Our laboratory automation group hands small parts between benches and assembles them by hand, which ties up two technicians.
We need a stationary dual-arm robot on a pillar, with a touch panel above the arms, to work beside people.

1. Volume is 20 robots a year. It is a premium product.
2. Two like arms work together in front of the pillar. Each carries 5 kg anywhere in its reach and can hold a tool at any angle.
3. Each arm reaches at least 800 mm from the shoulder joint to the last wrist axis. The shoulder joints stand 1.1 to 1.5 m above the floor.
4. Every joint turns at 130 degrees a second or faster, and at least 140 degrees either way from straight.
5. No cables hang outside the arms. Tools fit an ISO 9409-1-50-4-M6 face and need 24 V, 0.5 A and signals there.
6. At a stop or power loss the loaded arms hold still. Grippers stay live during a stop. One person can free a trapped colleague without restarting the drives.
7. The arms stop when they touch someone. No edge within reach is sharp.
8. The foot covers at most 400 x 400 mm of concrete floor, which may be drilled. The panel's top is no higher than 1.9 m, and the whole weighs no more than 150 kg.
9. It carries our 10.4 inch panel, 325 x 263 x 45 mm, VESA 100, 24 V, readable when standing.
10. Our control cabinet gives each arm 48 V and up to 1 kW. We can add switchgear and a battery to it.
11. Any joint's drive can be changed in the laboratory with hand tools.
12. The maker is a small machine builder that turns, mills and welds. There is no money for permanent moulds or dies, and two fitters do all the assembly.

## Design

**What the arms ask of the joints**

A tool at any angle needs six axes. I space them 390 mm from shoulder to elbow, 360 mm to the first wrist axis and 130 mm to the last, so the reach is 880 mm. Stretched level, the payload alone loads the shoulder joint J2 with 5 x 9.81 x 0.88 = 43 N m. The arm's own weight about triples that. I estimate 125 N m at J2 and 55 at the elbow J3, both still to be tested. A load held out beyond the last axis adds about 5 N m to each, which their drives can carry. At the first wrist joint J4, a load centred 100 mm off the tool face gives 5 x 9.81 x 0.24 = 12 N m, and the wrist adds about 2.

The base joint J1 could point down, sideways or between. Pointing straight down it carries no weight, but the column that the wrist cannot enter then stands beside the pillar, down to bench height. Pointing sideways, it carries the full 125 N m. I tilt it 45 degrees outward and down: the column runs off to the side, and J1 carries 0.71 x 125 = 88 N m.

**A joint with a hole through it**

Wires must pass through every axis. A planetary gear with 3 arc minutes of play would let the tool move 0.8 mm at 880 mm, and a hollow one is bulky. I choose strain wave gears of 100:1 with built-in crossed roller bearings, frameless motors on hollow shafts, and a steel tube through the middle that turns with the output and shields the wires.

Six different drives would be too many to stock at this volume, and one size would make the wrist as heavy as the shoulder. Three sets do it:

| Joints | Gear, rated / peak | Motor | Drive, rated / peak | Standing load |
|---|---|---|---|---|
| J1, J2 | size 32, 178 / 433 N m | 2.2 N m | 150 / 250 N m | 88, 125 N m |
| J3 | size 25, 87 / 204 N m | 1 N m | 70 / 150 N m | 55 N m |
| J4 to J6 | size 17, 31 / 70 N m | 0.4 N m | 24 / 40 N m | up to 14 N m |

The drive's rating is motor torque x 100 x 0.7 or less. The next smaller set's gear fails at J2 (87 against 125) and at J3 (31 against 55). J1's bearing is also tilted, by about 265 N m at J2's peak, against a catalogue 313. That margin is thin, and I want the supplier to confirm it.

At 150 degrees a second the large motors turn at 2,500 rpm. J2 lifting at that speed takes 125 x 2.62 / 0.7 = 470 W, within its 600 W. With the arm pointing forward, J1, J2 and J3 lifting together take (88 + 88 + 39) x 2.62 / 0.7, or about 800 W. The cabinet's breaker passes 15 A, or 720 W, for good and 20 A for two seconds, so the controller has to ration long moves.

**Holding still**

Each motor has a spring-applied brake. A pin brake is lighter, but lets the arm drop until the pin catches, so I take friction brakes. Through the gear they hold 250, 120 and 50 N m, about twice the standing load or more, and they slip before the gear's peak.

Three 48 V lines feed each arm. A stop opens motor power and the enable line, which feeds brake coils and gate drivers; logic stays on, and with it the gripper. To free someone, a hold-to-run pedal on a lead feeds the enable line alone and opens the brake chosen on the panel. The brakes have no hand lever, so in a mains failure this relies on the cabinet's battery, which feeds the panel and the controller too. An open brake at J2 would drop the arm onto whoever is caught, so the drive board must short the motor's windings meanwhile. A button would take one of the helper's hands, and both are needed: a stretched arm weighs (125 + 5) / 0.88 = 148 N at the wrist, and the gear's friction adds to that. How slowly it sinks, and how hard it is to lift, has to be tested.

**Castings, tubes and couplings**

Fourteen joint bodies a robot make 280 a year in six shapes. Milling them from solid wastes most of each block, and die casting needs dies. Sand casting in A356-T6 needs only patterns and core boxes, and the seats are milled afterwards. The barrels are cast with walls of 4 to 4.5 mm. The forearm and wrist housings have a heavy wedge where the boss meets the barrel, so I core the window there to 64 mm and set a chill under the boss's root. I want the first castings cut open.

Turned 6061 tubes join the castings: 80 mm for the upper arm and 76 mm for the forearm, both with 4 mm walls. Stiffness decides. Under 125 N m the upper tube bends by at most 125,000 x 256 / (69,000 x 691,000) = 0.0007 rad, or 0.6 mm at full reach. A 50 mm tube with that wall would give 2.6 mm.

Between links, the output flange's rim slips over a spigot and is held by radial countersunk screws, sixteen M4 or ten M3. At J2's peak each M4 carries 250 / 0.059 / 16 = 265 N. An axial flange would hide its screws inside the joint; these come out from outside.

The caps are printed in PA12, which needs no mould, and seal with an O-ring. An acetal ring fills the gap at each moving coupling. It keeps dirt out but is no tested seal.

**A stand that cannot stand by itself**

I size the foot for both arms upright, swinging sideways together at J2's peak. Each loads its end of the beam with 250 N m and pushes it sideways with an estimated 330 N, 1.28 m up: 2 x (250 + 330 x 1.28) = 1,340 N m at the floor. The robot's weight on a 400 mm foot resists only 1,256 N x 0.2 m = 250 N m, so a free-standing base loses. Four M16 anchors on a 296 mm square take 1,340 / (2 x 0.296) = 2.3 kN each on the pulled side.

A single round pillar leaves more room for the arms than a frame with two posts. A 159 x 5 mm tube sees at most 1,340,000 / 90,300 = 15 MPa. Above it sits a 180 x 100 x 6 mm box beam with ends cut at 45 degrees for the shoulder plates. All of this is welded S235, in three pieces that bolt together: pedestal, pillar and beam. Edges within reach are chamfered or rounded, or still have to be tumbled. Sawing and milling would leave the corners at both ends of the shoulder plates, the rims of the bosses that hold the arm tubes and the last wrist housing's front rim behind the tool end sharp, so these get a 0.5 mm chamfer too. The panel leans forward 22 degrees on a bent S355 bracket, so its screen faces slightly down.

**Wires**

Each arm's feed enters at the back of the pedestal, climbs the pillar and ends in a socket in the shoulder plate. From there two power wires and one signal lead run from drive board to drive board. Rubber grommets grip them at both ends of each hollow shaft, so they twist only in between. There are no hard stops; the controller limits the twist. A loop of slack behind J1 lets the fitters plug the arm in before it goes onto its spigot.

**Building and mending**

Motor, gear, brake and encoder are built and tested as one drive on the bench. The drive enters its housing from the cap's side and is screwed to a bulkhead from the front. The five links are then coupled, the wires threaded, the caps closed, and the arm hung on the stand whole.

For service, three screws free a cap. Board, encoder and brake lift out with keys, and then the motor. For the gear, the joint is parted at its radial screws; at J6 the tool end comes off instead. A joint without its brake or motor must be propped first. So must the arm beyond a parted joint, which would slide off its spigot. Two props have to come with each robot: bought tripods, 0.7 to 1.6 m high, each with a padded cradle and a strap. They go under the links beyond the joint, and each is good for 50 kg, twice the 24 kg of a whole arm.

**Against the brief**

- 5 kg an arm at any angle: met by calculation on torque, with 130 of 150 N m at J2 and 60 of 70 at J3, load test to come. How hot the motors get in their closed joints isn't shown and has to be worked out before release.
- Reach 880 mm, shoulder joints at 1,277 mm: met.
- Speed: met at 150 degrees a second for J1 to J3 and 180 in the wrist, with the power limit above. While people are in reach, the speed limit below can hold a joint under the 130 asked; whether that will do is a question to the buyer, still open.
- Turning: met. The joints allow 175 degrees; J1 stops at 160 beside the pillar. The controller must also keep each arm off itself, the beam and the panel.
- No outside cables, ISO tool face, 24 V at 0.6 A and signals on one four-pole socket: met.
- Holding at a stop with live grippers: met by calculation. Release: missed until the arm sinks slowly and the helper can hold it, then to be tested, with its need for the battery.
- Stopping on contact: missed until the speed limit and the scanner named here are there, then to be tested. It relies on motor current, as there is no torque sensor. With J2, J3 and J4 all at full speed a stretched arm's wrist would strike at 2.62 x (0.88 + 0.49) + 3.14 x 0.13 = 4.0 m/s, so the controller needs a safe speed limit, set by measured contact forces, and a floor scanner that switches it on while people are in reach; work beside them gets slower. How far the scanner must see depends on the arm's stopping time, which has to be measured.
- Edges: met where they are chamfered or rounded. The beam lid and the panel bracket are drawn with square edges, so their drawings must still call for tumbling.
- Foot 350 x 350 mm, panel top at 1,696 mm: met.
- Mass: about 128 kg by estimate, to be weighed.
- Panel on VESA 100: met. Reading it while standing: to be tested, since the screen faces 22 degrees down. If it reads badly, the bracket needs another bend.
- Supply: missed until the controller caps an arm's motor power at 900 W. The breaker alone would pass 960 W for two seconds, with about 90 W more on the other two lines: 1,050 W against 1,000.
- Drive change with hand tools: missed until the two props are in the parts list, then met.
- No moulds or dies: met. Assembly by two fitters: to be tested on the first robot.
- Cost: not costed.

The model below doesn't have the slowed release, the speed limit with its scanner, the cap on motor power, the tumbled edges or the two props yet. No robot may go to the laboratory without them.

design.py (build123d, millimetres) builds the pieces and their assembly, and ends with product, the parts list, where each made piece names the folder of its shop programs. Its other words: bodies: what moves as one, the first standing still; joins: how the copies of a body hold; joints: a tree, each at 0 in the pose drawn; couples: gears, screws, belts and cables; cables: drawn only; order: each copy with the way it comes from, and how far; show: about six seconds of the product at work; stands: false if it is held, hung or bolted down; mounted: what a wall, door or bench holds; yearly: how many are made in a year; spec: the ratings, loads, sizes and flows of such a product; drives: what moves each axis; tools: tool points with their payload; tolerances: datums, sizes and fits that matter, by piece. Part 1 of 3:

FILE: design.py
"""Two six-axis collaborative arms on a pillar, with a touch panel above the beam."""
import math
from collections import defaultdict, namedtuple
from types import SimpleNamespace as Sizes

from build123d import *


# ---------------------------------------------------------------- standard sizes
PITCH = {2.5: 0.45, 3: 0.5, 4: 0.7, 5: 0.8, 6: 1, 8: 1.25, 10: 1.5, 12: 1.75}
TAP_DRILL = {2.5: 2.05, 3: 2.5, 4: 3.3, 5: 4.2, 6: 5, 8: 6.8, 10: 8.5, 12: 10.2}
CLEAR = {2.5: 2.9, 3: 3.4, 4: 4.5, 5: 5.5, 6: 6.6, 8: 9, 10: 11, 12: 13.5}
HEAD = {2.5: (4.5, 2), 3: (5.5, 2.5), 4: (7, 3), 5: (8.5, 4), 6: (10, 5), 8: (13, 6), 10: (16, 8), 12: (18, 10)}  # ISO 4762: head, key
BUTTON = {3: (5.7, 1.65, 2), 4: (7.6, 2.2, 2.5), 5: (9.5, 2.75, 3)}  # ISO 7380: head, height, key
COUNTERBORE = {3: 6, 4: 8, 8: 14.5}
SINK = {2.5: (5.6, 1.5), 3: (6.72, 2), 4: (8.96, 2.5)}  # ISO 10642: head, key
SINK_UNDER = 0.2  # a countersunk head lies this far under a round skin
EDGE = 0.5  # lead-in chamfer, and the break of an edge that a hand meets
TRUE, SNUG, SLIP, COUPLE_PLAY = 0.01, 0.02, 0.04, 0.08  # play of the pilot that centres a wave generator, of those that centre motor and encoder, of other pilots, and between two links
BOND = 0.06  # play of a bonded seat
BEARING_FIT, BEARING_SLIDE = 0.01, 0.015  # k5 on the shaft; play of a floating ring
DOWEL_FIT = 0.02  # a dowel's tight hole is reamed this much under
CORD, GLAND_DEPTH, GLAND_WIDTH = 1.5, 1.2, 2.1  # the gear's O-ring and its groove
CAP_CORD, CAP_GLAND_DEPTH, CAP_GLAND_WIDTH = 2.5, 2, 3.1  # a cap's: greased, and squeezed 10 to 30% over the scatter of the print
SEAL_LEAD, SEAL_LEAD_ANGLE = 1.5, 30  # the lead-in of the bore that it slides into
RUBBER_FIT = 0.3  # a rubber bush is this much larger than its hole

# Thin ball bearings, all of the kind with rubbing seals (2RS): bore, outside of the inner ring, bore of the outer ring, outside, width
Bearing = namedtuple("Bearing", "name number bore inner outer d w")
B6805, B6804, B6803 = Bearing("Large bearing", 6805, 25, 28.8, 33.2, 37, 7), Bearing("Small front bearing", 6804, 20, 23.8, 28.2, 32, 7), Bearing("Small bearing", 6803, 17, 19.9, 23.1, 26, 5)
B6802, B6800 = Bearing("Large tube bearing", 6802, 15, 17.9, 21.1, 24, 5), Bearing("Small tube bearing", 6800, 10, 12.9, 16.1, 19, 5)

# ---------------------------------------------------------------- stand
BASE_W, BASE_T, BASE_R, ANCHOR_PITCH, ANCHOR_D = 350, 15, 20, 296, 18  # four M16 anchors
PEDESTAL_W, PEDESTAL_R = 250, 12
PEDESTAL_TOP, PEDESTAL_WALL, PLATE_T = 280, 6, 20
SOCKET_Z, SOCKET_X, ARM_SOCKET_M, PANEL_SOCKET_M = 120, 65, 25, 16  # in the back of the pedestal
PILLAR_D, FOOT_D = 159, 236
PILLAR_WALL, FOOT_BORE, FOOT_PCD, FOOT_SCREWS = 5, 140, 200, 8
HEAD_PCD, HEAD_SCREWS, HEAD_BORE, HEAD_PIN_R = 92, 6, 50, 66
BEAM_TOP, BEAM_H, BEAM_W, BEAM_R = 1422, 100, 180, 9
BEAM_WALL, HATCH_D = 6, 116
SHOULDER_X, SHOULDER_Z, SHOULDER_SLOPE = 239, 1346, 45  # middle of the J1 coupling
SHOULDER_T, SHOULDER_BELOW = 15, 82
SHOULDER_LAND = 1  # blunts the tip of the mitre
MOUNT_D, MOUNT_T = 160, 14
MOUNT_PCD, MOUNT_PILOT, MOUNT_WELL, MOUNT_BORE, MOUNT_PIN_R = 136, 60, 4, 40, 70
FEED_D, FEED_X, FEED_Y, PANEL_CABLE_Y, SHOULDER_SOCKET_H = 8, 10, -6, 12, 12  # the cables in the pillar
SIGN_W, SIGN_H, SIGN_T, SIGN_R = 340, 100, 2, 2
SIGN_EDGE = 0.3
PANEL_W, PANEL_H, SCREEN_W, SCREEN_H, PANEL_TILT, PANEL_Y, PANEL_RISE = 325, 263, 211, 158, 22, -48, 27
BEZEL_T, PANEL_T, PANEL_INSET, VESA, BRACKET_OVER = 8, 45, 18, 100, 15  # VESA 100
SCREEN_PLAY = 1.2
LID_T, LID_R, LID_W, LID_FRONT, LIP_H, SHEET_CORNER = 3, 3, 150, -72, 20, 5
BRACKET_T, BRACKET_R, PANEL_CABLE_D = 4, 8, 6
LID_BACK, LID_SCREW_X, LID_SCREW_Y, LID_CABLE_Y, LID_CABLE_D = 80, 60, (-50, 34, 66), 44, 14

BEAM_BOTTOM = BEAM_TOP - BEAM_H
PILLAR_START, PILLAR_END = PEDESTAL_TOP + PLATE_T, BEAM_BOTTOM - PLATE_T
PEDESTAL_L = PEDESTAL_TOP - PLATE_T - BASE_T
SLOPE = math.radians(SHOULDER_SLOPE)
BEAM_HALF = SHOULDER_X + (BEAM_TOP - BEAM_H / 2 - SHOULDER_Z) * math.tan(SLOPE) - (MOUNT_T + SHOULDER_T) / math.cos(SLOPE)
SHOULDER_ABOVE = (BEAM_TOP - SHOULDER_Z - MOUNT_T * math.sin(SLOPE)) / math.cos(SLOPE)
SHOULDER_TIP = SHOULDER_ABOVE - SHOULDER_LAND * math.tan(SLOPE)

# ---------------------------------------------------------------- arms
UPPER_ARM, FOREARM, JOINT_RANGE, RATIO, PAYLOAD = 390, 360, 175, 100, 5
POSE = {"left": (6, -32, -77, -16, -44, 0), "right": (-3, 17, 100, 23, 54, -30)}

# The three drive sets: large for J1 and J2, medium for J3
# Large and medium share the coupling, the bearings and seals, the encoder and the board, which bear the name of the family
LARGE_FAMILY = dict(
    family="Large", flange_d=128, flange_t=16, web_z=10.5, spigot_d=118, spigot_bore=100, couple_n=16, couple_m=4, couple_l=12, couple_z=5.8, pin_d=4, pin_l=10, neck_d=120, band_z=23,
    front=B6805, rear=B6805, steady=B6802, hub_d=44, rotor_bore=30, shaft_bore=17.5, tight=0.04, flat=1, tube_d=16, tube_bore=13, seal_d=22,
    brake_d=62, brake_pcd=55, disc_d=46, track_d=33, post_pcd=82, board_d=104, board_flats=(38, 46, 46), speed=150)
LARGE = Sizes(
    name="Large", **LARGE_FAMILY, gear=32, out_d=83, out_pcd=55, out_n=8, out_m=10, out_l=20, out_depth=16.5, race_z=38, case_d=113, gear_d=138, gear_front=61, gear_z=73,
    gear_pilot=90, gear_pcd=125, gear_n=12, gear_m=6, gear_l=20, gear_seal=100, cup_d=82, cam_z=62, wall_t=10, chamber_d=136,
    sleeve_d=110, collar_t=5, sleeve_l=16, stator_d=98, gap_d=66, stack=15, plate_d=110, plate_pcd=104, plate_m=3, lead_d=4.8, bush="Large lead bush", bush_d=7.5,
    watts=600, motor_nm=2.2, brake_nm=2.5, rated=150, peak=250,
    grams=dict(spline=720, cup=130, cam=330, outer=480, inner=540, stator=620, rotor=270, brake=220, disc=30, ring=20, head=10))
MEDIUM = Sizes(
    name="Medium", **LARGE_FAMILY, gear=25, out_d=63, out_pcd=42, out_n=8, out_m=8, out_l=16, out_depth=12, race_z=34, case_d=86, gear_d=107, gear_front=52, gear_z=62,
    gear_pilot=67, gear_pcd=96, gear_n=10, gear_m=5, gear_l=16, gear_seal=76, cup_d=62, cam_z=54, wall_t=8, chamber_d=108,
    sleeve_d=87, collar_t=5, sleeve_l=14, stator_d=76, gap_d=48, stack=13, plate_d=87, plate_pcd=81.5, plate_m=2.5, lead_d=3.6, bush="Lead bush", bush_d=6,
    watts=270, motor_nm=1, brake_nm=1.2, rated=70, peak=150,
    grams=dict(spline=370, cup=65, cam=165, outer=230, inner=270, stator=300, rotor=100, brake=200, disc=30))
SMALL = Sizes(
    name="Small", family="Small", flange_d=94, flange_t=12, web_z=8, spigot_d=86, spigot_bore=72, couple_n=10, couple_m=3, couple_l=10, couple_z=4.5, pin_d=3, pin_l=8, neck_d=86, band_z=15,
    front=B6804, rear=B6803, steady=B6800, hub_d=30, rotor_bore=21, shaft_bore=13, tight=0.03, flat=0.6, tube_d=12, tube_bore=8, seal_d=16,
    brake_d=47, brake_pcd=40, disc_d=32, track_d=23, post_pcd=74, board_d=84, board_flats=(36, 36, 36), speed=180,
    gear=17, out_d=44, out_pcd=27, out_n=6, out_m=5, out_l=12, out_depth=10, race_z=28, case_d=63, gear_d=79, gear_front=41, gear_z=49,
    gear_pilot=48, gear_pcd=71, gear_n=6, gear_m=4, gear_l=12, gear_seal=54, cup_d=43, cam_z=43, wall_t=6, chamber_d=80,
    sleeve_d=62, collar_t=4, sleeve_l=10, stator_d=50, gap_d=30, stack=16, plate_d=81, plate_pcd=56, plate_m=3, lead_d=2.8, bush="Lead bush", bush_d=6,
    watts=100, motor_nm=0.4, brake_nm=0.5, rated=24, peak=40,
    grams=dict(spline=165, cup=27, cam=58, outer=95, inner=115, stator=145, rotor=40, brake=120, disc=14, ring=9, head=5))
SETS, FAMILIES = (LARGE, MEDIUM, SMALL), (LARGE, SMALL)
GEAR_PILOT_H, WINDING, WASHER_T, RUN_GAP, SEAL_W, SPIGOT_GAP, PIN_OUT, PLATE_SCREW_L = 2.5, 4.5, 1, 0.5, 3, 0.3, 3.5, 10
RETAINER_W, RETAINER_LIP, RETAINER_SUNK, RETAINER_NIP, RETAINER_PLAY, RETAINER_M, RETAINER_SCREW_L = 7.5, 1, 1.5, 0.15, 0.2, 2.5, 8
SLEEVE_ANGLE, POST_ANGLE, PLATE_ANGLE, MOTOR_ANGLE, SENSOR_ANGLE = 30, 60, 90, 120, 240
BOARD_HOLE, BOARD_T, BOARD_SCREW_HOLE, BOARD_POST_L = 12, 2, 3.2, 32
# Brake and encoder, measured from the brake's seat
BRAKE_T, REGISTER_H, HUB_Z, SHAFT_END, TRACK_Z, CEILING_Z, CARRIER_Z, STEADY_Z, CARRIER_TOP, CARRIER_LIP = 13, 1.5, 1, 18, 20.5, 23.5, 25.5, 25, 31, 2
SET_M, SET_L, FAST_SET_Z, SLOW_SET_Z, SENSOR_LEAD_Z = 2.5, 3, 16, 22.5, 22
# Each bundle is the two 48 V wires and the signal lead
POWER_D, SIGNAL_D, THIN_D, LANES = 2.2, 2.8, 1.6, {-1: (1, -1.5), 1: (1, 1.5), 0: (-1.9, 0)}
for g in SETS:
    g.out_z, g.neck_z, g.spigot_h, g.pin_r = g.flange_t, g.flange_t + RUN_GAP, g.web_z - SPIGOT_GAP, (g.spigot_d + g.spigot_bore) / 4
    g.cup_boss, g.cup_end, g.wall_z, g.nose_z = g.race_z + 4, g.gear_z + GEAR_PILOT_H, g.gear_front - g.wall_t, g.cam_z - 4
    g.front_bearing = g.cup_end + 1.5
    g.stack_z = g.front_bearing + g.front.w + WINDING + 2
    g.stack_end = g.stack_z + g.stack
    g.rear_bearing, g.lead_z, g.plate_z = g.stack_end + 2, g.stack_end + WINDING / 2, g.stack_end + WINDING + 1.5
    g.sleeve_end = g.plate_z + 3
    g.brake_z = g.sleeve_end + 4
    g.post_z, g.shaft_end, g.tube_end = g.brake_z + REGISTER_H, g.brake_z + SHAFT_END, g.brake_z + STEADY_Z + g.steady.w
    g.board_z = g.post_z + BOARD_POST_L
    g.nose_d, g.tail_d, g.nose_end = g.front.bore - 1, g.rear.bore - 1, g.front_bearing + RUN_GAP
    g.flat_x, g.slow_hub = g.tail_d / 2 - g.flat, g.steady.bore + 2 * SET_L

UPPER_TUBE = Sizes(d=80, wall=4, seat=79)
FORE_TUBE = Sizes(d=76, wall=4, seat=75)
TUBE_SCREW_ANGLES, TUBE_SCREW_IN, TUBE_SCREW_M, TUBE_SCREW_L = (65, 115, 245, 295), 9, 3, 10

# Caps and housings. d, front, top, offset and the boss are the outside
SHOULDER_CAP = Sizes(g=LARGE, d=168, offset=0, rim=163, top=175, edge=9, wall=4.5, post_l=12)
ELBOW_CAP = Sizes(g=MEDIUM, d=146, offset=12, rim=143, top=158, edge=8, wall=4.5, post_l=12)
WRIST_CAP = Sizes(g=SMALL, d=104, offset=0, rim=127, top=165, edge=6, wall=4, post_l=25)
BASE_HOUSING = Sizes(cap=SHOULDER_CAP, front=33, neck=False, boss_z=98, boss_d=126, boss_x=90, boss_in=72, blend=0, tube=None, floor=75, window=64)
SHOULDER_HOUSING = Sizes(cap=SHOULDER_CAP, front=33, neck=False, boss_z=98, boss_d=94, boss_x=95, boss_in=71, blend=5, tube=UPPER_TUBE, floor=74, window=60)
ELBOW_HOUSING = Sizes(cap=ELBOW_CAP, front=23, neck=True, boss_z=83, boss_d=94, boss_x=83, boss_in=57, blend=4, tube=UPPER_TUBE, floor=60, window=44)
FOREARM_HOUSING = Sizes(cap=WRIST_CAP, front=15, neck=True, boss_z=75, boss_d=88, boss_x=71, boss_in=44, blend=4, tube=FORE_TUBE, floor=48, window=64)
WRIST_HOUSING = Sizes(cap=WRIST_CAP, front=15, neck=True, boss_z=75, boss_d=94, boss_x=55, boss_in=44, blend=2, tube=None, floor=47, window=64)
ELBOW = Sizes(d=134, top=149, edge=9, bevel=2.5, wall=4.5, ring=8, boss_z=92, boss_d=88, boss_x=72, boss_in=42, blend=3, tube=FORE_TUBE, floor=46, window=66)
CROWN, CAP_WALL, LIP_L, LIP_T, CAP_SEAL_IN, CAP_PLAY, CAP_SEAT = 2, 2.5, 8, 3.7, 4.5, 0.3, 2.4
PRY_W, PRY_DEPTH, PRY_H = 10, 2, 1.2  # two notches under a cap's rim for a blade
STOCK, FRONT_WALL, CAST_R, CORE_R = 1.5, 6, 3, 2
COVER_RING_D = 134
COVER_FOOT_D, COVER_FOOT_H = 138, 3
UPPER_TUBE.length = UPPER_ARM - SHOULDER_HOUSING.floor - ELBOW_HOUSING.floor
FORE_TUBE.length = FOREARM - ELBOW.floor - FOREARM_HOUSING.floor

TOOL_D, TOOL_BACK, TOOL_JOINT, TOOL_RIM, TOOL_FACE, TOOL_SOCKET_Z = 82, SMALL.flange_t, -11.5, -17.5, -24, -4.5
TOOL_ROOM, TOOL_WELL, TOOL_LEDGE, TOOL_PCD, TOOL_SPIGOT = 60, 42, -1, 72, 3
TOOL_BOARD_D, TOOL_BOARD_HOLE, TOOL_BOARD_PCD, TOOL_BOARD_FLAT, TOOL_BOARD_SCREW_HOLE = 58, 12, 50, 22, 2.7
TOOL_BOARD_T, INSULATOR_T, TOOL_DISH, TOOL_DISH_D = 1.6, 0.5, 1.5, 45
ISO_D, ISO_PCD, ISO_RECESS, ISO_DEPTH, ISO_PIN = 63, 50, 31.5, 6, 6  # ISO 9409-1-50-4-M6

# ---------------------------------------------------------------- features
Holes = namedtuple("Holes", "face at d depth through tap ream bore sink", defaults=(False, 0, False, None, 0))
MIN, MAX = (Align.CENTER, Align.CENTER, Align.MIN), (Align.CENTER, Align.CENTER, Align.MAX)


def polar(r, angle):
    return r * math.cos(math.radians(angle)), r * math.sin(math.radians(angle))


def circle(pcd, count, start=None):
    start = 180 / count if start is None else start
    return [polar(pcd / 2, start + 360 * k / count) for k in range(count)]


def square(pitch):
    return [(x * pitch / 2, y * pitch / 2) for x, y in ((1, 1), (-1, 1), (-1, -1), (1, -1))]


def top(z):
    return Plane.XY.offset(z)


def under(z):
    return Plane((0, 0, z), x_dir=(1, 0, 0), z_dir=(0, 0, -1))


def flipped(points):
    return [(x, -y) for x, y in points]


def radial(r, angle, z):
    return Plane((*polar(r, angle), z), x_dir=(0, 0, -1), z_dir=(*polar(1, angle), 0))


def clearance(face, at, m, depth, sunk=0):
    return Holes(face, at, CLEAR[m], depth, True, bore=(COUNTERBORE[m], sunk) if sunk else None)


def tapped(face, at, m, depth, through=False):
    return Holes(face, at, m, depth, through, tap=PITCH[m])


def dowel_hole(face, at, d, depth):
    return Holes(face, at, d - DOWEL_FIT, depth, ream=True)


def drill(*patterns):
    """Cuts hole patterns into the part that is being built."""
    for h in patterns:
        with Locations(h.face), Locations(*h.at):
            with Locations((0, 0, 1)):
                Cylinder(h.d / 2, h.depth + 1 + h.through, align=MAX, mode=Mode.SUBTRACT)
                if h.bore:
                    Cylinder(h.bore[0] / 2, h.bore[1] + 1, align=MAX, mode=Mode.SUBTRACT)
            if h.tap and not h.through:
                Cylinder(TAP_DRILL[h.d] / 2, h.depth + 3 * h.tap, align=MAX, mode=Mode.SUBTRACT)
            if h.sink:
                with Locations((0, 0, 1)):
                    Cone(h.d / 2, h.sink / 2 + 1, (h.sink - h.d) / 2 + 1, align=MAX, mode=Mode.SUBTRACT)


def outline(corners):
    """Corners (diameter, z) or (diameter, z, chamfer) as the points (radius, z) of a closed section."""
    points = []
    for k, (d, z, *cut) in enumerate(corners):
        here = Vector(d / 2, z)
        if not cut:
            points.append((here.X, here.Y))
            continue
        for other in (corners[k - 1], corners[(k + 1) % len(corners)]):
            p = here + (Vector(other[0] / 2, other[1]) - here).normalized() * cut[0]
            points.append((p.X, p.Y))
    return points


def section(corners, rounds=()):
    """A half section in the XZ plane; rounds are (number of the corner, radius)."""
    points = outline(corners)
    with BuildSketch(Plane.XZ) as sketch:
        Polygon(*points, align=None)
        for k, r in rounds:
            fillet(sketch.vertices().sort_by_distance((*points[k], 0))[0], r)
    return sketch.sketch


def turned(corners, *patterns):
    with BuildPart() as piece:
        revolve(section(corners), Axis.Z)
        drill(*patterns)
    return piece.part


def ring(bore, d, z0, z1):
    return [(bore, z0), (d, z0), (d, z1), (bore, z1)]


def eased_ring(bore, d, z0, z1, edge=EDGE):
    return [(*corner, edge) for corner in ring(bore, d, z0, z1)]


def parted_ring(bore, d, z0, z1, edge=EDGE):
    return [(bore, z0), (d, z0), (d, z1, edge), (bore, z1, edge)]


# ---------------------------------------------------------------- stand pieces
ANCHOR_HOLES = [Holes(top(BASE_T), square(ANCHOR_PITCH), ANCHOR_D, BASE_T, True, sink=ANCHOR_D + 2 * EDGE)]


def make_base_plate():
    with BuildPart() as plate:
        with BuildSketch():
            RectangleRounded(BASE_W, BASE_W, BASE_R)
        extrude(amount=BASE_T)
        chamfer(plate.faces().sort_by(Axis.Z)[-1].edges(), EDGE)
        drill(*ANCHOR_HOLES)
    return plate.part


PEDESTAL_BACK = Plane((0, PEDESTAL_W / 2, SOCKET_Z - BASE_T), x_dir=(-1, 0, 0), z_dir=(0, 1, 0))
PEDESTAL_HOLES = [Holes(PEDESTAL_BACK, [(-SOCKET_X, 0), (SOCKET_X, 0)], ARM_SOCKET_M, PEDESTAL_WALL, True, 1.5),
                  Holes(PEDESTAL_BACK, [(0, 0)], PANEL_SOCKET_M, PEDESTAL_WALL, True, 1.5)]


def make_pedestal_tube():
    with BuildPart() as tube:
        with BuildSketch():
            RectangleRounded(PEDESTAL_W, PEDESTAL_W, PEDESTAL_R)
            RectangleRounded(PEDESTAL_W - 2 * PEDESTAL_WALL, PEDESTAL_W - 2 * PEDESTAL_WALL, PEDESTAL_R - PEDESTAL_WALL, mode=Mode.SUBTRACT)
        extrude(amount=PEDESTAL_L)
        drill(*PEDESTAL_HOLES)
    return tube.part


PEDESTAL_TOP_HOLES = [tapped(top(PLATE_T), circle(FOOT_PCD, FOOT_SCREWS), 12, PLATE_T, True)]


def make_pedestal_top():
    with BuildPart() as plate:
        with BuildSketch():
            RectangleRounded(PEDESTAL_W, PEDESTAL_W, PEDESTAL_R)
            Circle(FOOT_BORE / 2, mode=Mode.SUBTRACT)
        extrude(amount=PLATE_T)
        chamfer(plate.faces().sort_by(Axis.Z)[-1].outer_wire().edges(), EDGE)
        drill(*PEDESTAL_TOP_HOLES)
    return plate.part


FOOT_HOLES = [clearance(top(PLATE_T), circle(FOOT_PCD, FOOT_SCREWS), 12, PLATE_T)]


def make_pillar_foot():
    return turned([(FOOT_BORE, 0), (FOOT_D, 0), (FOOT_D, PLATE_T, EDGE), (FOOT_BORE, PLATE_T)], *FOOT_HOLES)


def make_pillar():
    return turned(ring(PILLAR_D - 2 * PILLAR_WALL, PILLAR_D, 0, PILLAR_END - PILLAR_START))


HEAD_PIN = [(0, HEAD_PIN_R)]
HEAD_HOLES = [tapped(top(PLATE_T), circle(HEAD_PCD, HEAD_SCREWS, 0), 10, PLATE_T, True), dowel_hole(top(PLATE_T), HEAD_PIN, 6, 11)]


def make_pillar_head():
    return turned(ring(HEAD_BORE, PILLAR_D, 0, PLATE_T), *HEAD_HOLES)


LID_SCREWS = [(side * LID_SCREW_X, y) for y in LID_SCREW_Y for side in (-1, 1)]
BEAM_TOP_HOLES = [tapped(top(BEAM_H / 2), LID_SCREWS, 5, BEAM_WALL, True)]
BEAM_FLOOR_HOLES = [clearance(under(-BEAM_H / 2), circle(HEAD_PCD, HEAD_SCREWS, 0), 10, BEAM_WALL), Holes(under(-BEAM_H / 2), flipped(HEAD_PIN), 6.2, BEAM_WALL, True)]


def make_beam():
    lean = BEAM_H / 2 * math.tan(SLOPE)
    with BuildPart() as beam:
        with BuildSketch(Plane.YZ):
            RectangleRounded(BEAM_W, BEAM_H, BEAM_R)
            RectangleRounded(BEAM_W - 2 * BEAM_WALL, BEAM_H - 2 * BEAM_WALL, BEAM_R - BEAM_WALL, mode=Mode.SUBTRACT)
        extrude(amount=BEAM_HALF + BEAM_H, both=True)
        with BuildSketch(Plane.XZ):
            Polygon((-BEAM_HALF + 2 * lean, -BEAM_H), (BEAM_HALF - 2 * lean, -BEAM_H), (BEAM_HALF + 2 * lean, BEAM_H), (-BEAM_HALF - 2 * lean, BEAM_H), align=None)
        extrude(amount=BEAM_W, both=True, mode=Mode.INTERSECT)
        drill(Holes(top(BEAM_H / 2), [(0, 0)], HATCH_D, BEAM_WALL, True), Holes(under(-BEAM_H / 2), [(0, 0)], HEAD_BORE, BEAM_WALL, True))
        drill(*BEAM_TOP_HOLES, *BEAM_FLOOR_HOLES)
    return beam.part


MOUNT_PIN = [(MOUNT_PIN_R, 0)]
SHOULDER_HOLES = [tapped(top(0), circle(MOUNT_PCD, 4), 8, SHOULDER_T, True), dowel_hole(top(0), MOUNT_PIN, 6, 9)]
SHOULDER_SOCKET_HOLE = Holes(top(-MOUNT_WELL), [(0, 0)], ARM_SOCKET_M, SHOULDER_T - MOUNT_WELL, True, 1.5)


def make_shoulder_plate():
    """Its upper end is mitred flush with the top of the beam; its lower end stands free."""
    with BuildPart() as plate:
        with BuildSketch(Plane.XZ):
            Polygon((-SHOULDER_BELOW, -SHOULDER_T), (SHOULDER_ABOVE - SHOULDER_T * math.tan(SLOPE), -SHOULDER_T), (SHOULDER_TIP, -SHOULDER_LAND), (SHOULDER_TIP, 0), (-SHOULDER_BELOW, 0), align=None)
        extrude(amount=BEAM_W / 2, both=True)
        chamfer([*plate.faces().sort_by(Axis.Z)[-1].edges(), plate.faces().sort_by(Axis.Z)[0].edges().sort_by(Axis.X)[0]], EDGE)
        half = BEAM_W / 2 - EDGE  # breaks the side edges of the mitre, of the lower end and of the back
        for start, way in (((SHOULDER_TIP, 0, -SHOULDER_LAND), (math.sin(SLOPE), 0, math.cos(SLOPE))), ((-SHOULDER_BELOW, 0, 0), (0, 0, -1)), ((0, 0, -SHOULDER_T), (1, 0, 0))):
            with BuildSketch(Plane(start, x_dir=(0, 1, 0), z_dir=way)):
                Polygon((1 - half, -1), (half - 1, -1), (half + BEAM_W, BEAM_W), (-half - BEAM_W, BEAM_W), align=None)
            extrude(amount=BEAM_W, both=True, mode=Mode.INTERSECT)
        drill(Holes(top(0), [(0, 0)], MOUNT_PILOT, MOUNT_WELL), SHOULDER_SOCKET_HOLE, *SHOULDER_HOLES)
    return plate.part


def make_sign_plate():
    with BuildPart() as plate:
        with BuildSketch():
            RectangleRounded(SIGN_W, SIGN_H, SIGN_R)
        extrude(amount=SIGN_T)
        chamfer(plate.edges().filter_by(Plane.XY), SIGN_EDGE)
    return plate.part


def bent_strip(t, r, corner, end, screws, *patterns):
    """A strip that lies on the beam, with one bend; corner (y) and end (y, z) are on its middle line."""
    start = (LID_BACK, t / 2)
    with BuildPart() as strip:
        with BuildSketch(Plane.YZ):
            with BuildLine():
                FilletPolyline(start, (corner, t / 2), end, radius=r + t / 2)
            trace(line_width=t)
        extrude(amount=LID_W / 2, both=True)
        fillet([strip.edges().sort_by_distance((side * LID_W / 2, *tip))[0] for tip in (start, end) for side in (-1, 1)], SHEET_CORNER)
        drill(clearance(top(t), screws, 5, t), Holes(top(t), [(0, LID_CABLE_Y)], LID_CABLE_D, t, True), *patterns)
    return strip.part


def make_beam_lid():
    corner = LID_FRONT + LID_T / 2
    return bent_strip(LID_T, LID_R, corner, (corner, LIP_H), LID_SCREWS)


TILT = math.radians(PANEL_TILT)
PANEL_ON_LID = Pos(0, PANEL_Y, PANEL_RISE - LID_T) * Rot(PANEL_TILT, 0, 0)
BRACKET_END = (PANEL_ON_LID * Pos(0, PANEL_T + BRACKET_T / 2, PANEL_H / 2 + VESA / 2 + BRACKET_OVER)).position
BRACKET_CORNER = BRACKET_END.Y + (BRACKET_END.Z - BRACKET_T / 2) * math.tan(TILT)
BRACKET_BACK = Plane(PANEL_ON_LID * Pos(0, PANEL_T + BRACKET_T, PANEL_H / 2) * Rot(-90, 0, 0))


def make_panel_bracket():
    return bent_strip(BRACKET_T, BRACKET_R, BRACKET_CORNER, (BRACKET_END.Y, BRACKET_END.Z), LID_SCREWS[2:], clearance(BRACKET_BACK, square(VESA), 4, BRACKET_T))


PANEL_BACK = Plane((0, PANEL_T, PANEL_H / 2), x_dir=(1, 0, 0), z_dir=(0, 1, 0))
PANEL_HOLES = Holes(PANEL_BACK, square(VESA), 4, 9, tap=PITCH[4])


def make_panel_case():
    with BuildPart() as case:
        with BuildSketch(Plane.XZ), Locations((0, PANEL_H / 2)):
            RectangleRounded(PANEL_W, PANEL_H, 3)
        extrude(amount=-BEZEL_T)
        with BuildSketch(Plane.XZ), Locations((0, PANEL_H / 2)):
            RectangleRounded(PANEL_W - 2 * PANEL_INSET, PANEL_H - 2 * PANEL_INSET, 6)
        extrude(amount=-PANEL_T)
        with BuildSketch(Plane.XZ), Locations((0, PANEL_H / 2)):
            RectangleRounded(SCREEN_W + 26, SCREEN_H + 26, 3)
        extrude(amount=-1.5, mode=Mode.SUBTRACT)
        with BuildSketch(Plane.XZ), Locations((0, PANEL_H / 2)):
            Rectangle(SCREEN_W + 2 * SCREEN_PLAY, SCREEN_H + 2 * SCREEN_PLAY)
        extrude(amount=-5, mode=Mode.SUBTRACT)
        drill(PANEL_HOLES)
    return case.part


def make_panel_screen():
    with BuildPart() as screen:
        with Locations((0, 3.5, PANEL_H / 2)):
            Box(SCREEN_W, 3, SCREEN_H)
    return screen.part


def socket(thread, reach, d, height):
    """A round panel socket: thread below z = 0, collar and coupling above."""
    return turned([(0, -reach), (thread, -reach, EDGE), (thread, 0), (d, 0), (d, height / 4), (thread, height / 4), (thread, height, EDGE), (0.7 * thread, height), (0.7 * thread, height / 2), (0, height / 2)])


def make_arm_socket():
    return socket(ARM_SOCKET_M, 10, 32, 24)


def make_shoulder_socket():
    return socket(ARM_SOCKET_M, 10, 32, SHOULDER_SOCKET_H)


def make_panel_socket():
    return socket(PANEL_SOCKET_M, 10, 20, 14)


def make_tool_socket():
    return socket(8, 9, 12, 10)


def grommet(hole, grip, bore, *patterns):
    return turned([(bore, -1.5), (hole + 2, -1.5, 0.8), (hole + 2, 0), (hole, 0), (hole, grip), (hole + 4, grip), (hole + 4, grip + 1.5, EDGE), (bore, grip + 1.5)], *patterns)


def bush(hole, length, flange_d, flange_t, bore, *patterns):
    shank = hole + RUBBER_FIT
    return turned([(bore, -length), (shank, -length, 0.3), (shank, 0), (flange_d, 0), (flange_d, flange_t), (bore, flange_t)], *patterns)


def make_lid_grommet():
    return grommet(LID_CABLE_D, LID_T + BRACKET_T, PANEL_CABLE_D)


def make_lead_bush(g):
    return bush(g.bush_d, 5, g.bush_d + 1.5, 0.8, max(g.lead_d, MEDIUM.lead_d))


# Grommets that grip are slit to each hole, and their holes are 0.3 under the wire; drawn closed round the wires
def wire_d(pole):
    return POWER_D if pole else SIGNAL_D


def wire_holes(z, depth):
    return [Holes(top(z), [at], wire_d(pole), depth, True) for pole, at in LANES.items()]


def make_board_grommet():
    return grommet(BOARD_HOLE + RUBBER_FIT, BOARD_T, 0, *wire_holes(BOARD_T + 1.5, BOARD_T + 3))


def make_tube_grommet(g):
    return bush(g.tube_bore, 6, g.steady.bore, 1.5, 0, *wire_holes(1.5, 7.5))


def make_beam_grommet():
    depth = BEAM_WALL + 2
    return bush(HEAD_BORE, BEAM_WALL, HEAD_BORE + 6, 2, 0, Holes(top(2), [(-FEED_X, FEED_Y), (FEED_X, FEED_Y)], FEED_D, depth, True), Holes(top(2), [(0, PANEL_CABLE_Y)], PANEL_CABLE_D, depth, True))


# ---------------------------------------------------------------- couplings and tubes
# An output flange's rim slips over the spigot of its neighbour, seats on that one's face, and is fixed by a ring of radial screws:
# a joint, or a whole arm, comes off from outside. The heads' cones take the load without play.
def coupling_planes(g, face, d):
    return [Plane(face.location * radial(d / 2, 360 * (k + 0.5) / g.couple_n, g.couple_z).location) for k in range(g.couple_n)]


def spigot_holes(g, face):
    """The dowel's hole and the radial threads of the spigot that stands on this face."""
    wall = (g.spigot_d - g.spigot_bore) / 2
    return [dowel_hole(face.offset(g.spigot_h), [(g.pin_r, 0)], g.pin_d, g.pin_l - PIN_OUT + 0.5), *(tapped(side, [(0, 0)], g.couple_m, wall, True) for side in coupling_planes(g, face, g.spigot_d))]


MOUNT_SUNK, MOUNT_SPIGOT, MOUNT_RECESS, MOUNT_TOP = 8.5, MOUNT_WELL - 1, 5, MOUNT_T + LARGE.spigot_h
MOUNT_SECTION = [(MOUNT_BORE, -MOUNT_SPIGOT, EDGE), (MOUNT_PILOT - COUPLE_PLAY, -MOUNT_SPIGOT, EDGE), (MOUNT_PILOT - COUPLE_PLAY, 0), (MOUNT_D, 0, EDGE), (MOUNT_D, MOUNT_T, 1),
                 (LARGE.spigot_d - COUPLE_PLAY, MOUNT_T), (LARGE.spigot_d - COUPLE_PLAY, MOUNT_TOP, EDGE),
                 (LARGE.spigot_bore, MOUNT_TOP, EDGE), (LARGE.spigot_bore, MOUNT_T - MOUNT_RECESS), (MOUNT_BORE, MOUNT_T - MOUNT_RECESS, EDGE)]
MOUNT_HOLES = [clearance(top(MOUNT_T), circle(MOUNT_PCD, 4), 8, MOUNT_T, MOUNT_SUNK), Holes(top(MOUNT_T), MOUNT_PIN, 6.1, MOUNT_T, True), *spigot_holes(LARGE, top(MOUNT_T))]


def make_base_flange():
    return turned(MOUNT_SECTION, *MOUNT_HOLES)


def gear_side(g):
    """The side of a flange that takes the gear's output ring."""
    collar, hole, z = g.out_d + 8, g.tube_d + 2, g.out_z
    return [(collar, z), (collar, z + 2, EDGE), (g.out_d, z + 2, EDGE), (g.out_d, z), (hole, z, 0.3), (hole, g.web_z, EDGE)]


def flange_section(g):
    return [(g.spigot_d, g.web_z), (g.spigot_d, 0, EDGE), (g.flange_d, 0, 0.3), (g.flange_d, g.flange_t, EDGE), *gear_side(g)]


def output_holes(g):
    return clearance(top(g.out_z), circle(g.out_pcd, g.out_n), g.out_m, g.out_z - g.web_z)


def flange_holes(g):
    sink, wall = SINK[g.couple_m][0] + 2 * SINK_UNDER, (g.flange_d - g.spigot_d) / 2
    return [output_holes(g), Holes(top(g.flange_t), [(g.pin_r, 0)], g.pin_d + 0.1, g.flange_t - g.web_z, True),
            *(Holes(side, [(0, 0)], CLEAR[g.couple_m], wall, True, sink=sink) for side in coupling_planes(g, Plane.XY, g.flange_d))]


def cable_tube_seats(g):
    """(diameter, from, to): the shaft seal runs on its body, and its far end carries the output encoder ring in a bearing."""
    shoulder = g.shaft_end + RUN_GAP
    return [(g.tube_d, g.cup_boss, shoulder), (g.steady.bore - BEARING_SLIDE, shoulder, g.tube_end)]


def cable_tube_section(g):
    """Its foot is bonded in the gear's output ring, and stops on the cup's boss. The chamfer at its shoulder leads the seal's lip on."""
    foot, (tail, shoulder, _), lead = g.steady.bore - SLIP, cable_tube_seats(g)[1], (g.tube_d - g.steady.bore) / 2 - 0.2
    return [(g.tube_bore, g.out_z, 0.3), (foot, g.out_z, 0.3), (foot, g.cup_boss), (g.tube_d, g.cup_boss), (g.tube_d, shoulder, lead), (tail, shoulder), (tail, g.tube_end, 0.3), (g.tube_bore, g.tube_end, 0.3)]


def slide_ring_section(g):
    return parted_ring(g.neck_d + 0.3, g.flange_d, g.neck_z, g.band_z, 0.3)


# The cover ring hides the gear screws of a shoulder barrel, and its neck carries the slide ring
COVER_END = BASE_HOUSING.front + COVER_FOOT_H
COVER_RING_SECTION = [(LARGE.case_d + 1.5, LARGE.neck_z, 0.3), (LARGE.neck_d, LARGE.neck_z, EDGE), (LARGE.neck_d, LARGE.band_z), (COVER_RING_D, LARGE.band_z, EDGE), (COVER_RING_D, BASE_HOUSING.front),
                      (COVER_FOOT_D - 2 * BOND, BASE_HOUSING.front), (COVER_FOOT_D - 2 * BOND, COVER_END, 0.3), (COVER_RING_D - 6, COVER_END, EDGE), (COVER_RING_D - 6, LARGE.band_z + 3), (LARGE.case_d + 1.5, LARGE.band_z + 3, 0.3)]


def make_cover_ring():
    return turned(COVER_RING_SECTION)


def tube_section(t, first, second):
    a, b, bore, seat = first.boss_x - first.floor + 0.3, t.length - (second.boss_x - second.floor) - 0.3, t.d - 2 * t.wall, t.seat - 2 * BOND
    return [(bore, 0, EDGE), (seat, 0, EDGE), (seat, a), (t.d, a), (t.d, b), (seat, b), (seat, t.length, EDGE), (bore, t.length, EDGE)]


def tube_holes(t, first, second):
    levels = (first.boss_x - first.floor - TUBE_SCREW_IN, t.length - (second.boss_x - second.floor - TUBE_SCREW_IN))
    return [tapped(radial(t.seat / 2, angle, z), [(0, 0)], TUBE_SCREW_M, t.wall, True) for z in levels for angle in TUBE_SCREW_ANGLES]


UPPER, FORE = (UPPER_TUBE, SHOULDER_HOUSING, ELBOW_HOUSING), (FORE_TUBE, ELBOW, FOREARM_HOUSING)


def make_upper_arm_tube():
    return turned(tube_section(*UPPER), *tube_holes(*UPPER))


def make_forearm_tube():
    return turned(tube_section(*FORE), *tube_holes(*FORE))


# ---------------------------------------------------------------- castings
def boss_plane(h, x=None):
    return radial(h.boss_x if x is None else x, 0, h.boss_z)


def tube_screw_planes(h):
    return [Plane(boss_plane(h).location * radial(h.boss_d / 2, angle, -TUBE_SCREW_IN).location) for angle in TUBE_SCREW_ANGLES]


def tube_screw_sunk(h):
    """The head lies under the boss's skin, and the tip ends with the tube's bore."""
    return max((h.boss_d - h.tube.d) / 2 + h.tube.wall - TUBE_SCREW_L, SINK_UNDER)


def boss_holes(h):
    if h.tube:
        return [Holes(face, [(0, 0)], CLEAR[TUBE_SCREW_M], (h.boss_d - h.tube.seat) / 2, True, sink=SINK[TUBE_SCREW_M][0] + 2 * tube_screw_sunk(h)) for face in tube_screw_planes(h)]
    return spigot_holes(h.cap.g, boss_plane(h))


def boss_mouth(h):
    """Where a boss ends, with its spigot if it has one, and its bore as cast."""
    return (h.boss_x, h.tube.seat - 2 * STOCK) if h.tube else (h.boss_x + h.cap.g.spigot_h, h.cap.g.spigot_bore)


def rod(plane, d, length, mode=Mode.ADD):
    with Locations(plane):
        Cylinder(d / 2, length, align=MAX, mode=mode)


def core_rod(plane, d, length):
    """A rod with rounded ends, which leave fillets in the casting."""
    revolve(plane.location * section(ring(0, d, -length, 0), [(1, CORE_R), (2, CORE_R)]), Axis(plane.origin, plane.z_dir))


def add_spigot(g, face):
    revolve(face.location * section([(0, -1), (g.spigot_d - COUPLE_PLAY, -1), (g.spigot_d - COUPLE_PLAY, g.spigot_h, EDGE), (0, g.spigot_h)]), Axis(face.origin, face.z_dir))


def add_boss(part, h):
    rod(boss_plane(h), h.boss_d, h.boss_x)
    if h.blend:
        fillet([e for e in part.edges(Select.NEW) if e.geom_type == GeomType.BSPLINE], h.blend)
    if not h.tube:
        add_spigot(h.cap.g, boss_plane(h))


def core_boss(h):
    """Leaves the boss standing inside the room, and cores it."""
    end, bore = boss_mouth(h)
    rod(boss_plane(h, end + 10), h.boss_d - 0.4, end + 10 - h.boss_in, Mode.SUBTRACT)
    core_rod(boss_plane(h, end + 10), bore, end + 10 - h.floor - STOCK)
    rod(boss_plane(h), h.window, h.boss_x - 20)


def bore_seat(plane, d, depth, lead=EDGE, angle=45):
    rod(plane, d, depth, Mode.SUBTRACT)
    with Locations(plane):
        Cone(d / 2, d / 2 + lead * math.tan(math.radians(angle)), lead, align=MAX, mode=Mode.SUBTRACT)


def break_rim(plane, d):
    """Chamfers the outer rim of a round face."""
    revolve(plane.location * section([(d + 2, -EDGE - 1), (d + 2, 1), (d - 2 * EDGE - 2, 1)]), Axis(plane.origin, plane.z_dir), mode=Mode.SUBTRACT)


def housing_mouth(h):
    return h.cap.g.neck_z if h.neck else h.front


def housing_skin(h):
    c = h.cap
    with BuildPart() as skin:
        with Locations((-c.offset, 0, h.front)):
            Cylinder(c.d / 2, c.rim - h.front, rotation=(0, 0, 180), align=MIN)
        fillet(skin.edges().sort_by(Axis.Z)[0], c.edge)
        add_boss(skin, h)
        if h.neck:
            with Locations((0, 0, c.g.neck_z)):
                Cylinder(c.g.neck_d / 2, h.front + 2 * c.edge - c.g.neck_z, align=MIN)
    return skin.part


def housing_room(h):
    """The hollow as it is cast: drive room, the chamber in front of the bulkhead, and the way through the boss."""
    c, g = h.cap, h.cap.g
    inside, floor, face = c.d - 2 * c.wall, g.gear_front + STOCK, g.wall_z - STOCK
    with BuildPart() as room:
        for z0, z1, corners in ((floor, c.rim + 10, [(1, CAST_R)]), (h.front + FRONT_WALL, face, [(1, CAST_R), (2, CAST_R)])):
            revolve(Pos(-c.offset, 0, 0) * section(ring(0, inside, z0, z1), corners), Axis((-c.offset, 0, 0), (0, 0, 1)))
        core_boss(h)
        rod(top(face), g.chamber_d - 2 * STOCK, face - housing_mouth(h) + 10)
        rod(top(floor + 1), g.case_d - 2 * STOCK, floor - face + 2)
    return room.part


def cap_seat(c):
    return c.d - 2 * c.wall + 2 * STOCK


def gear_screws(g):
    return circle(g.gear_pcd, g.gear_n, SLEEVE_ANGLE + 180 / g.gear_n)


def gear_holes(g, depth):
    return clearance(under(g.wall_z), flipped(gear_screws(g)), g.gear_m, depth)


def housing(h):
    """The drive goes in from the cap's side, and its gear is screwed to the bulkhead from the front."""
    c, g, mouth = h.cap, h.cap.g, housing_mouth(h)
    with BuildPart() as piece:
        add(housing_skin(h))
        add(housing_room(h), mode=Mode.SUBTRACT)
        if not h.neck:
            bore_seat(under(mouth), COVER_FOOT_D, COVER_FOOT_H)
        else:
            break_rim(under(mouth), g.neck_d)
        bore_seat(under(mouth), g.chamber_d, g.wall_z - mouth)
        bore_seat(top(g.gear_front), g.case_d, g.wall_t)
        rod(under(g.gear_front), g.gear_d + 2, STOCK + 1, Mode.SUBTRACT)
        bore_seat(Plane((-c.offset, 0, c.rim)), cap_seat(c), LIP_L + 0.5, SEAL_LEAD, SEAL_LEAD_ANGLE)
        if h.tube:
            bore_seat(boss_plane(h), h.tube.seat, h.boss_x - h.floor)
            break_rim(boss_plane(h), h.boss_d)
        drill(gear_holes(g, g.wall_t), *boss_holes(h))
    return piece.part


def domed(d, z0, z1, edge):
    """Half section of a barrel with a crowned end and a rounded edge."""
    with BuildSketch(Plane.XZ) as sketch:
        with BuildLine():
            Polyline((0, z1), (0, z0), (d / 2, z0), (d / 2, z1 - CROWN))
            TangentArc((0, z1), (d / 2, z1 - CROWN), tangent=(1, 0))
        make_face()
        fillet(sketch.vertices().sort_by_distance((d / 2, z1, 0))[0], edge)
    return sketch.sketch


def elbow_skin():
    with BuildPart() as skin:
        Cylinder(ELBOW.d / 2, ELBOW.top, rotation=(0, 0, 180), align=MIN)
        fillet(skin.edges().sort_by(Axis.Z)[-1], ELBOW.edge)
        add_boss(skin, ELBOW)
        add_spigot(MEDIUM, under(0))
    return skin.part


def elbow_room():
    with BuildPart() as room:
        revolve(Rot(0, 0, 180) * section(ring(0, ELBOW.d - 2 * ELBOW.wall, ELBOW.ring, ELBOW.top - ELBOW.wall), [(1, 5), (2, ELBOW.edge - ELBOW.wall)]), Axis.Z)
        core_boss(ELBOW)
        rod(top(ELBOW.ring + 1), MEDIUM.spigot_bore, ELBOW.ring + MEDIUM.spigot_h + 11)
    return room.part


def make_elbow():
    with BuildPart() as piece:
        add(elbow_skin())
        chamfer(piece.edges().filter_by_position(Axis.Z, 0, 0).sort_by(SortBy.LENGTH)[-1], ELBOW.bevel)
        add(elbow_room(), mode=Mode.SUBTRACT)
        bore_seat(boss_plane(ELBOW), ELBOW.tube.seat, ELBOW.boss_x - ELBOW.floor)
        break_rim(boss_plane(ELBOW), ELBOW.boss_d)
        drill(*spigot_holes(MEDIUM, under(0)), *boss_holes(ELBOW))
    return piece.part


def make_base_housing():
    return housing(BASE_HOUSING)


def make_shoulder_housing():
    return housing(SHOULDER_HOUSING)


def make_elbow_housing():
    return housing(ELBOW_HOUSING)


def make_forearm_housing():
    return housing(FOREARM_HOUSING)


def make_wrist_housing():
    return housing(WRIST_HOUSING)


# ---------------------------------------------------------------- caps
def posts(g):
    return circle(g.post_pcd, 3, POST_ANGLE)


def post_top(c):
    return c.g.board_z + BOARD_T + c.post_l


def cap(c):
    """Built about the middle of its barrel; the posts stand round the joint's axis."""
    lip, groove, seal_z = cap_seat(c) - 2 * CAP_PLAY, cap_seat(c) - 2 * CAP_GLAND_DEPTH, c.rim - CAP_SEAL_IN
    low, high = seal_z - CAP_GLAND_WIDTH / 2, seal_z + CAP_GLAND_WIDTH / 2
    bore, bosses = lip - 2 * LIP_T, [(x + c.offset, y) for x, y in posts(c.g)]
    with BuildPart() as piece:
        revolve(domed(c.d, c.rim, c.top, c.edge), Axis.Z)
        revolve(domed(c.d - 2 * CAP_WALL, c.rim + CAP_WALL, c.top - CAP_WALL, min(c.edge - CAP_WALL, 4)), Axis.Z, mode=Mode.SUBTRACT)
        revolve(section([(bore, c.rim - LIP_L), (lip, c.rim - LIP_L, 0.6), (lip, low), (groove, low), (groove, high), (lip, high), (lip, c.rim + 1), (bore, c.rim + 1)]), Axis.Z)
        rod(top(c.rim + CAP_WALL + 0.5), bore, CAP_WALL + 1, Mode.SUBTRACT)
        with Locations(top(post_top(c))), Locations(*bosses):
            Cylinder(5.5, c.top - CROWN - post_top(c), align=MIN)
        with Locations(top(c.rim)), PolarLocations(c.d / 2, 2, 90):
            Box(2 * PRY_DEPTH, PRY_W, PRY_H, align=MIN, mode=Mode.SUBTRACT)
        drill(Holes(top(c.top), bosses, CLEAR[3], c.top - post_top(c), True, bore=(6.5, c.top - post_top(c) - CAP_SEAT)))
    return piece.part


def make_shoulder_cap():
    return cap(SHOULDER_CAP)


def make_elbow_cap():
    return cap(ELBOW_CAP)


def make_wrist_cap():
    return cap(WRIST_CAP)


# ---------------------------------------------------------------- motor parts
def sleeve_section(g):
    """It sits straight on the gear's pilot; that recess and the front bearing's seat are bored in one chucking."""
    seat, lip, room = g.front.d + SNUG, g.front.outer + 0.4, g.stator_d - 4
    collar, floor, back = g.gear_z + g.collar_t, g.front_bearing + RETAINER_SUNK, g.front_bearing + g.front.w
    return [(g.gear_pilot, g.gear_z, EDGE), (g.gear_d, g.gear_z, EDGE), (g.gear_d, collar, EDGE), (g.sleeve_d, collar), (g.sleeve_d, g.sleeve_end, EDGE), (g.stator_d, g.sleeve_end, EDGE),
            (g.stator_d, g.stack_z), (room, g.stack_z), (room, back + 1), (lip, back + 1, 0.3), (lip, back), (seat, back), (seat, floor, EDGE), (g.gear_pilot, floor)]


def retainer_section(g):
    """It centres on the front bearing's outer ring, whose face is z = 0, and clamps it against the sleeve's lip."""
    b, back = g.front, RETAINER_SUNK - RETAINER_NIP
    lip, bore, d = b.outer + 0.4, b.d + RETAINER_PLAY, b.d + 2 * RETAINER_W
    return [(lip, -RETAINER_LIP), (d, -RETAINER_LIP), (d, back, 0.3), (bore, back, 0.3), (bore, 0), (lip, 0)]


def retainer_screws(g):
    return flipped(circle(g.front.d + RETAINER_W, 3, SLEEVE_ANGLE))


def retainer_holes(g):
    return Holes(under(-RETAINER_LIP), retainer_screws(g), CLEAR[RETAINER_M], RETAINER_LIP + RETAINER_SUNK, True, sink=SINK[RETAINER_M][0])


def sleeve_screws(g):
    return circle(g.gear_pcd, g.gear_n // 2, SLEEVE_ANGLE)


def plate_screws(g):
    return circle(g.plate_pcd, 3, PLATE_ANGLE)

def sleeve_holes(g):
    return [clearance(under(g.gear_z), flipped(sleeve_screws(g)), g.gear_m, g.collar_t), tapped(top(g.sleeve_end), plate_screws(g), g.plate_m, PLATE_SCREW_L - g.post_z + g.sleeve_end + 1),
            tapped(under(g.front_bearing + RETAINER_SUNK), retainer_screws(g), RETAINER_M, g.front.w + 1 - RETAINER_SUNK, True),
            Holes(radial(g.sleeve_d / 2, MOTOR_ANGLE, g.lead_z), [(0, 0)], g.bush_d, (g.sleeve_d - g.stator_d) / 2, True)]


def shaft_seats(g):
    """(diameter, from, to): the wave generator is pressed on the nose; brake hub and encoder ring slide on the tail."""
    return [(g.nose_d + g.tight, g.nose_z, g.nose_end), (g.front.bore + BEARING_FIT, g.nose_end, g.front_bearing + g.front.w),
            (g.rear.bore + BEARING_FIT, g.rear_bearing, g.brake_z + HUB_Z), (g.tail_d - SNUG, g.brake_z + HUB_Z, g.shaft_end)]


def shaft_section(g):
    (nose, *_), (first, _, front), (second, _, hub), (tail, *_) = shaft_seats(g)
    rotor, collar, ahead, behind = g.rotor_bore - BOND, g.rotor_bore + 3, g.front.inner - 0.4, g.rear.inner - 0.4
    return [(g.seal_d, g.nose_z, 0.3), (nose, g.nose_z, 0.3), (nose, g.nose_end), (first, g.nose_end, 0.2), (first, front), (ahead, front), (ahead, front + 2), (collar, front + 2, 0.3),
            (collar, g.stack_z), (rotor, g.stack_z), (rotor, g.stack_end + 1, EDGE), (behind, g.stack_end + 1), (behind, g.rear_bearing), (second, g.rear_bearing),
            (second, hub, 0.2), (tail, hub), (tail, g.shaft_end, 0.3), (g.shaft_bore, g.shaft_end, 0.3), (g.shaft_bore, g.nose_z + SEAL_W, 0.3), (g.seal_d, g.nose_z + SEAL_W)]


def input_shaft(g):
    """The flat on its tail drives the brake's hub, and takes the set screw of the encoder ring."""
    with BuildPart() as shaft:
        revolve(section(shaft_section(g)), Axis.Z)
        with Locations((g.flat_x, 0, g.brake_z + HUB_Z)):
            Box(g.tail_d, g.tail_d, SHAFT_END, align=(Align.MIN, Align.CENTER, Align.MIN), mode=Mode.SUBTRACT)
    return shaft.part


def plate_section(g):
    """Its hub stands inside the winding; the recess in its back centres the brake."""
    seat, lip, floor, spigot = g.rear.d + BEARING_SLIDE, g.rear.outer + 0.4, g.rear_bearing + g.rear.w + WASHER_T, g.stator_d - SNUG
    return [(seat, g.rear_bearing, EDGE), (g.hub_d, g.rear_bearing, 0.3), (g.hub_d, g.plate_z), (spigot, g.plate_z, EDGE), (spigot, g.sleeve_end), (g.plate_d, g.sleeve_end, 0.3), (g.plate_d, g.post_z, 0.3),
            (g.brake_d, g.post_z, 0.3), (g.brake_d, g.brake_z), (lip, g.brake_z, 0.3), (lip, floor), (seat, floor)]


def brake_screws(g):
    return circle(g.brake_pcd, 3, POST_ANGLE)


def plate_holes(g):
    face, rim = top(g.post_z), g.post_z - g.sleeve_end
    holes = [clearance(face, plate_screws(g), g.plate_m, rim), tapped(top(g.brake_z), brake_screws(g), 3, g.brake_z - g.plate_z, True),
             tapped(face, posts(g), 3, g.post_z - g.plate_z if g.post_pcd < g.stator_d else rim, True)]
    if g.plate_d > g.gear_pcd:  # the sleeve screws and their driver pass through the plate
        holes.append(Holes(face, sleeve_screws(g), 7.5, rim, True))
    return holes


def carrier_section(g):
    """It caps the encoder, centres on the brake, and holds the read head and the cable tube's bearing on one axis."""
    d, room, hub, b = g.brake_d + 2 * CARRIER_LIP, g.disc_d + 2, g.steady.d + 4, g.steady
    return [(g.brake_d, BRAKE_T - CARRIER_LIP, 0.3), (d, BRAKE_T - CARRIER_LIP, 0.3), (d, CARRIER_Z, EDGE), (hub, CARRIER_Z), (hub, CARRIER_TOP, 0.3), (b.outer + 0.4, CARRIER_TOP, 0.3),
            (b.outer + 0.4, STEADY_Z + b.w), (b.d + SNUG, STEADY_Z + b.w), (b.d + SNUG, CEILING_Z, EDGE), (room, CEILING_Z), (room, BRAKE_T, EDGE), (g.brake_d, BRAKE_T)]


def carrier_holes(g):
    return [clearance(top(CARRIER_Z), brake_screws(g), 3, CARRIER_Z - BRAKE_T),
            Holes(radial(g.brake_d / 2 + CARRIER_LIP, SENSOR_ANGLE, SENSOR_LEAD_Z), [(0, 0)], 2.5, (g.brake_d - g.disc_d) / 2 + 1, True, sink=3.5)]


def drive_board(g):
    """Its x points to the motor's lead; the three flats leave room for the leads of harness, motor and sensors."""
    with BuildPart() as board:
        with BuildSketch():
            Circle(g.board_d / 2)
            for angle, flat in zip((0, MOTOR_ANGLE, SENSOR_ANGLE), g.board_flats):
                with Locations(Rot(0, 0, angle - MOTOR_ANGLE) * Pos(flat, 0)):
                    Rectangle(g.board_d, g.board_d, align=(Align.MIN, Align.CENTER), mode=Mode.SUBTRACT)
            Circle(BOARD_HOLE / 2, mode=Mode.SUBTRACT)
            with Locations(*posts(g)):
                Circle(BOARD_SCREW_HOLE / 2, mode=Mode.SUBTRACT)
        extrude(amount=BOARD_T)
    return board.part


# ---------------------------------------------------------------- tool end
TOOL_SCREWS, TOOL_PIN, TOOL_BOARD_SCREWS = circle(TOOL_PCD, 6), [(-TOOL_PCD / 2, 0)], circle(TOOL_BOARD_PCD, 3, 60)
TOOL_BODY_SECTION = [(TOOL_WELL, SMALL.web_z), (TOOL_WELL, TOOL_LEDGE, 0.3), (TOOL_ROOM, TOOL_LEDGE), (TOOL_ROOM, TOOL_JOINT, EDGE), (TOOL_D, TOOL_JOINT, EDGE), (TOOL_D, TOOL_BACK, EDGE), *gear_side(SMALL)]
TOOL_BODY_HOLES = [output_holes(SMALL), tapped(under(TOOL_JOINT), TOOL_SCREWS, 3, 6.5), tapped(under(TOOL_LEDGE), TOOL_BOARD_SCREWS, 2.5, 5.5),
                   dowel_hole(under(TOOL_JOINT), TOOL_PIN, SMALL.pin_d, SMALL.pin_l - PIN_OUT + 0.5),
                   Holes(radial(TOOL_D / 2, 0, TOOL_SOCKET_Z), [(0, 0)], 8, (TOOL_D - TOOL_ROOM) / 2, True, 1)]
TOOL_SUNK, SPIGOT_END = 3.3, TOOL_JOINT + TOOL_SPIGOT
TOOL_FLANGE_SECTION = [(0, TOOL_FACE + ISO_DEPTH), (ISO_RECESS, TOOL_FACE + ISO_DEPTH), (ISO_RECESS, TOOL_FACE, EDGE), (ISO_D, TOOL_FACE, EDGE), (ISO_D, TOOL_RIM), (TOOL_D, TOOL_RIM, 1), (TOOL_D, TOOL_JOINT, EDGE),
                       (TOOL_ROOM - SLIP, TOOL_JOINT), (TOOL_ROOM - SLIP, SPIGOT_END, EDGE), (TOOL_DISH_D, SPIGOT_END, 0.3), (TOOL_DISH_D, SPIGOT_END - TOOL_DISH), (0, SPIGOT_END - TOOL_DISH)]
TOOL_FLANGE_HOLES = [clearance(under(TOOL_RIM), TOOL_SCREWS, 3, TOOL_JOINT - TOOL_RIM, TOOL_SUNK), Holes(under(TOOL_RIM), TOOL_PIN, SMALL.pin_d + 0.1, TOOL_JOINT - TOOL_RIM, True),
                     tapped(under(TOOL_FACE), circle(ISO_PCD, 4), 6, 9), Holes(under(TOOL_FACE), [(ISO_PCD / 2, 0)], ISO_PIN, 7, ream=True)]


def make_tool_body():
    return turned(TOOL_BODY_SECTION, *TOOL_BODY_HOLES)


def make_tool_flange():
    return turned(TOOL_FLANGE_SECTION, *TOOL_FLANGE_HOLES)


def make_tool_board_insulator():
    """Keeps the board's copper off the ledge of the tool body."""
    return turned(ring(TOOL_WELL, TOOL_BOARD_D, 0, INSULATOR_T), clearance(top(INSULATOR_T), TOOL_BOARD_SCREWS, 2.5, INSULATOR_T))
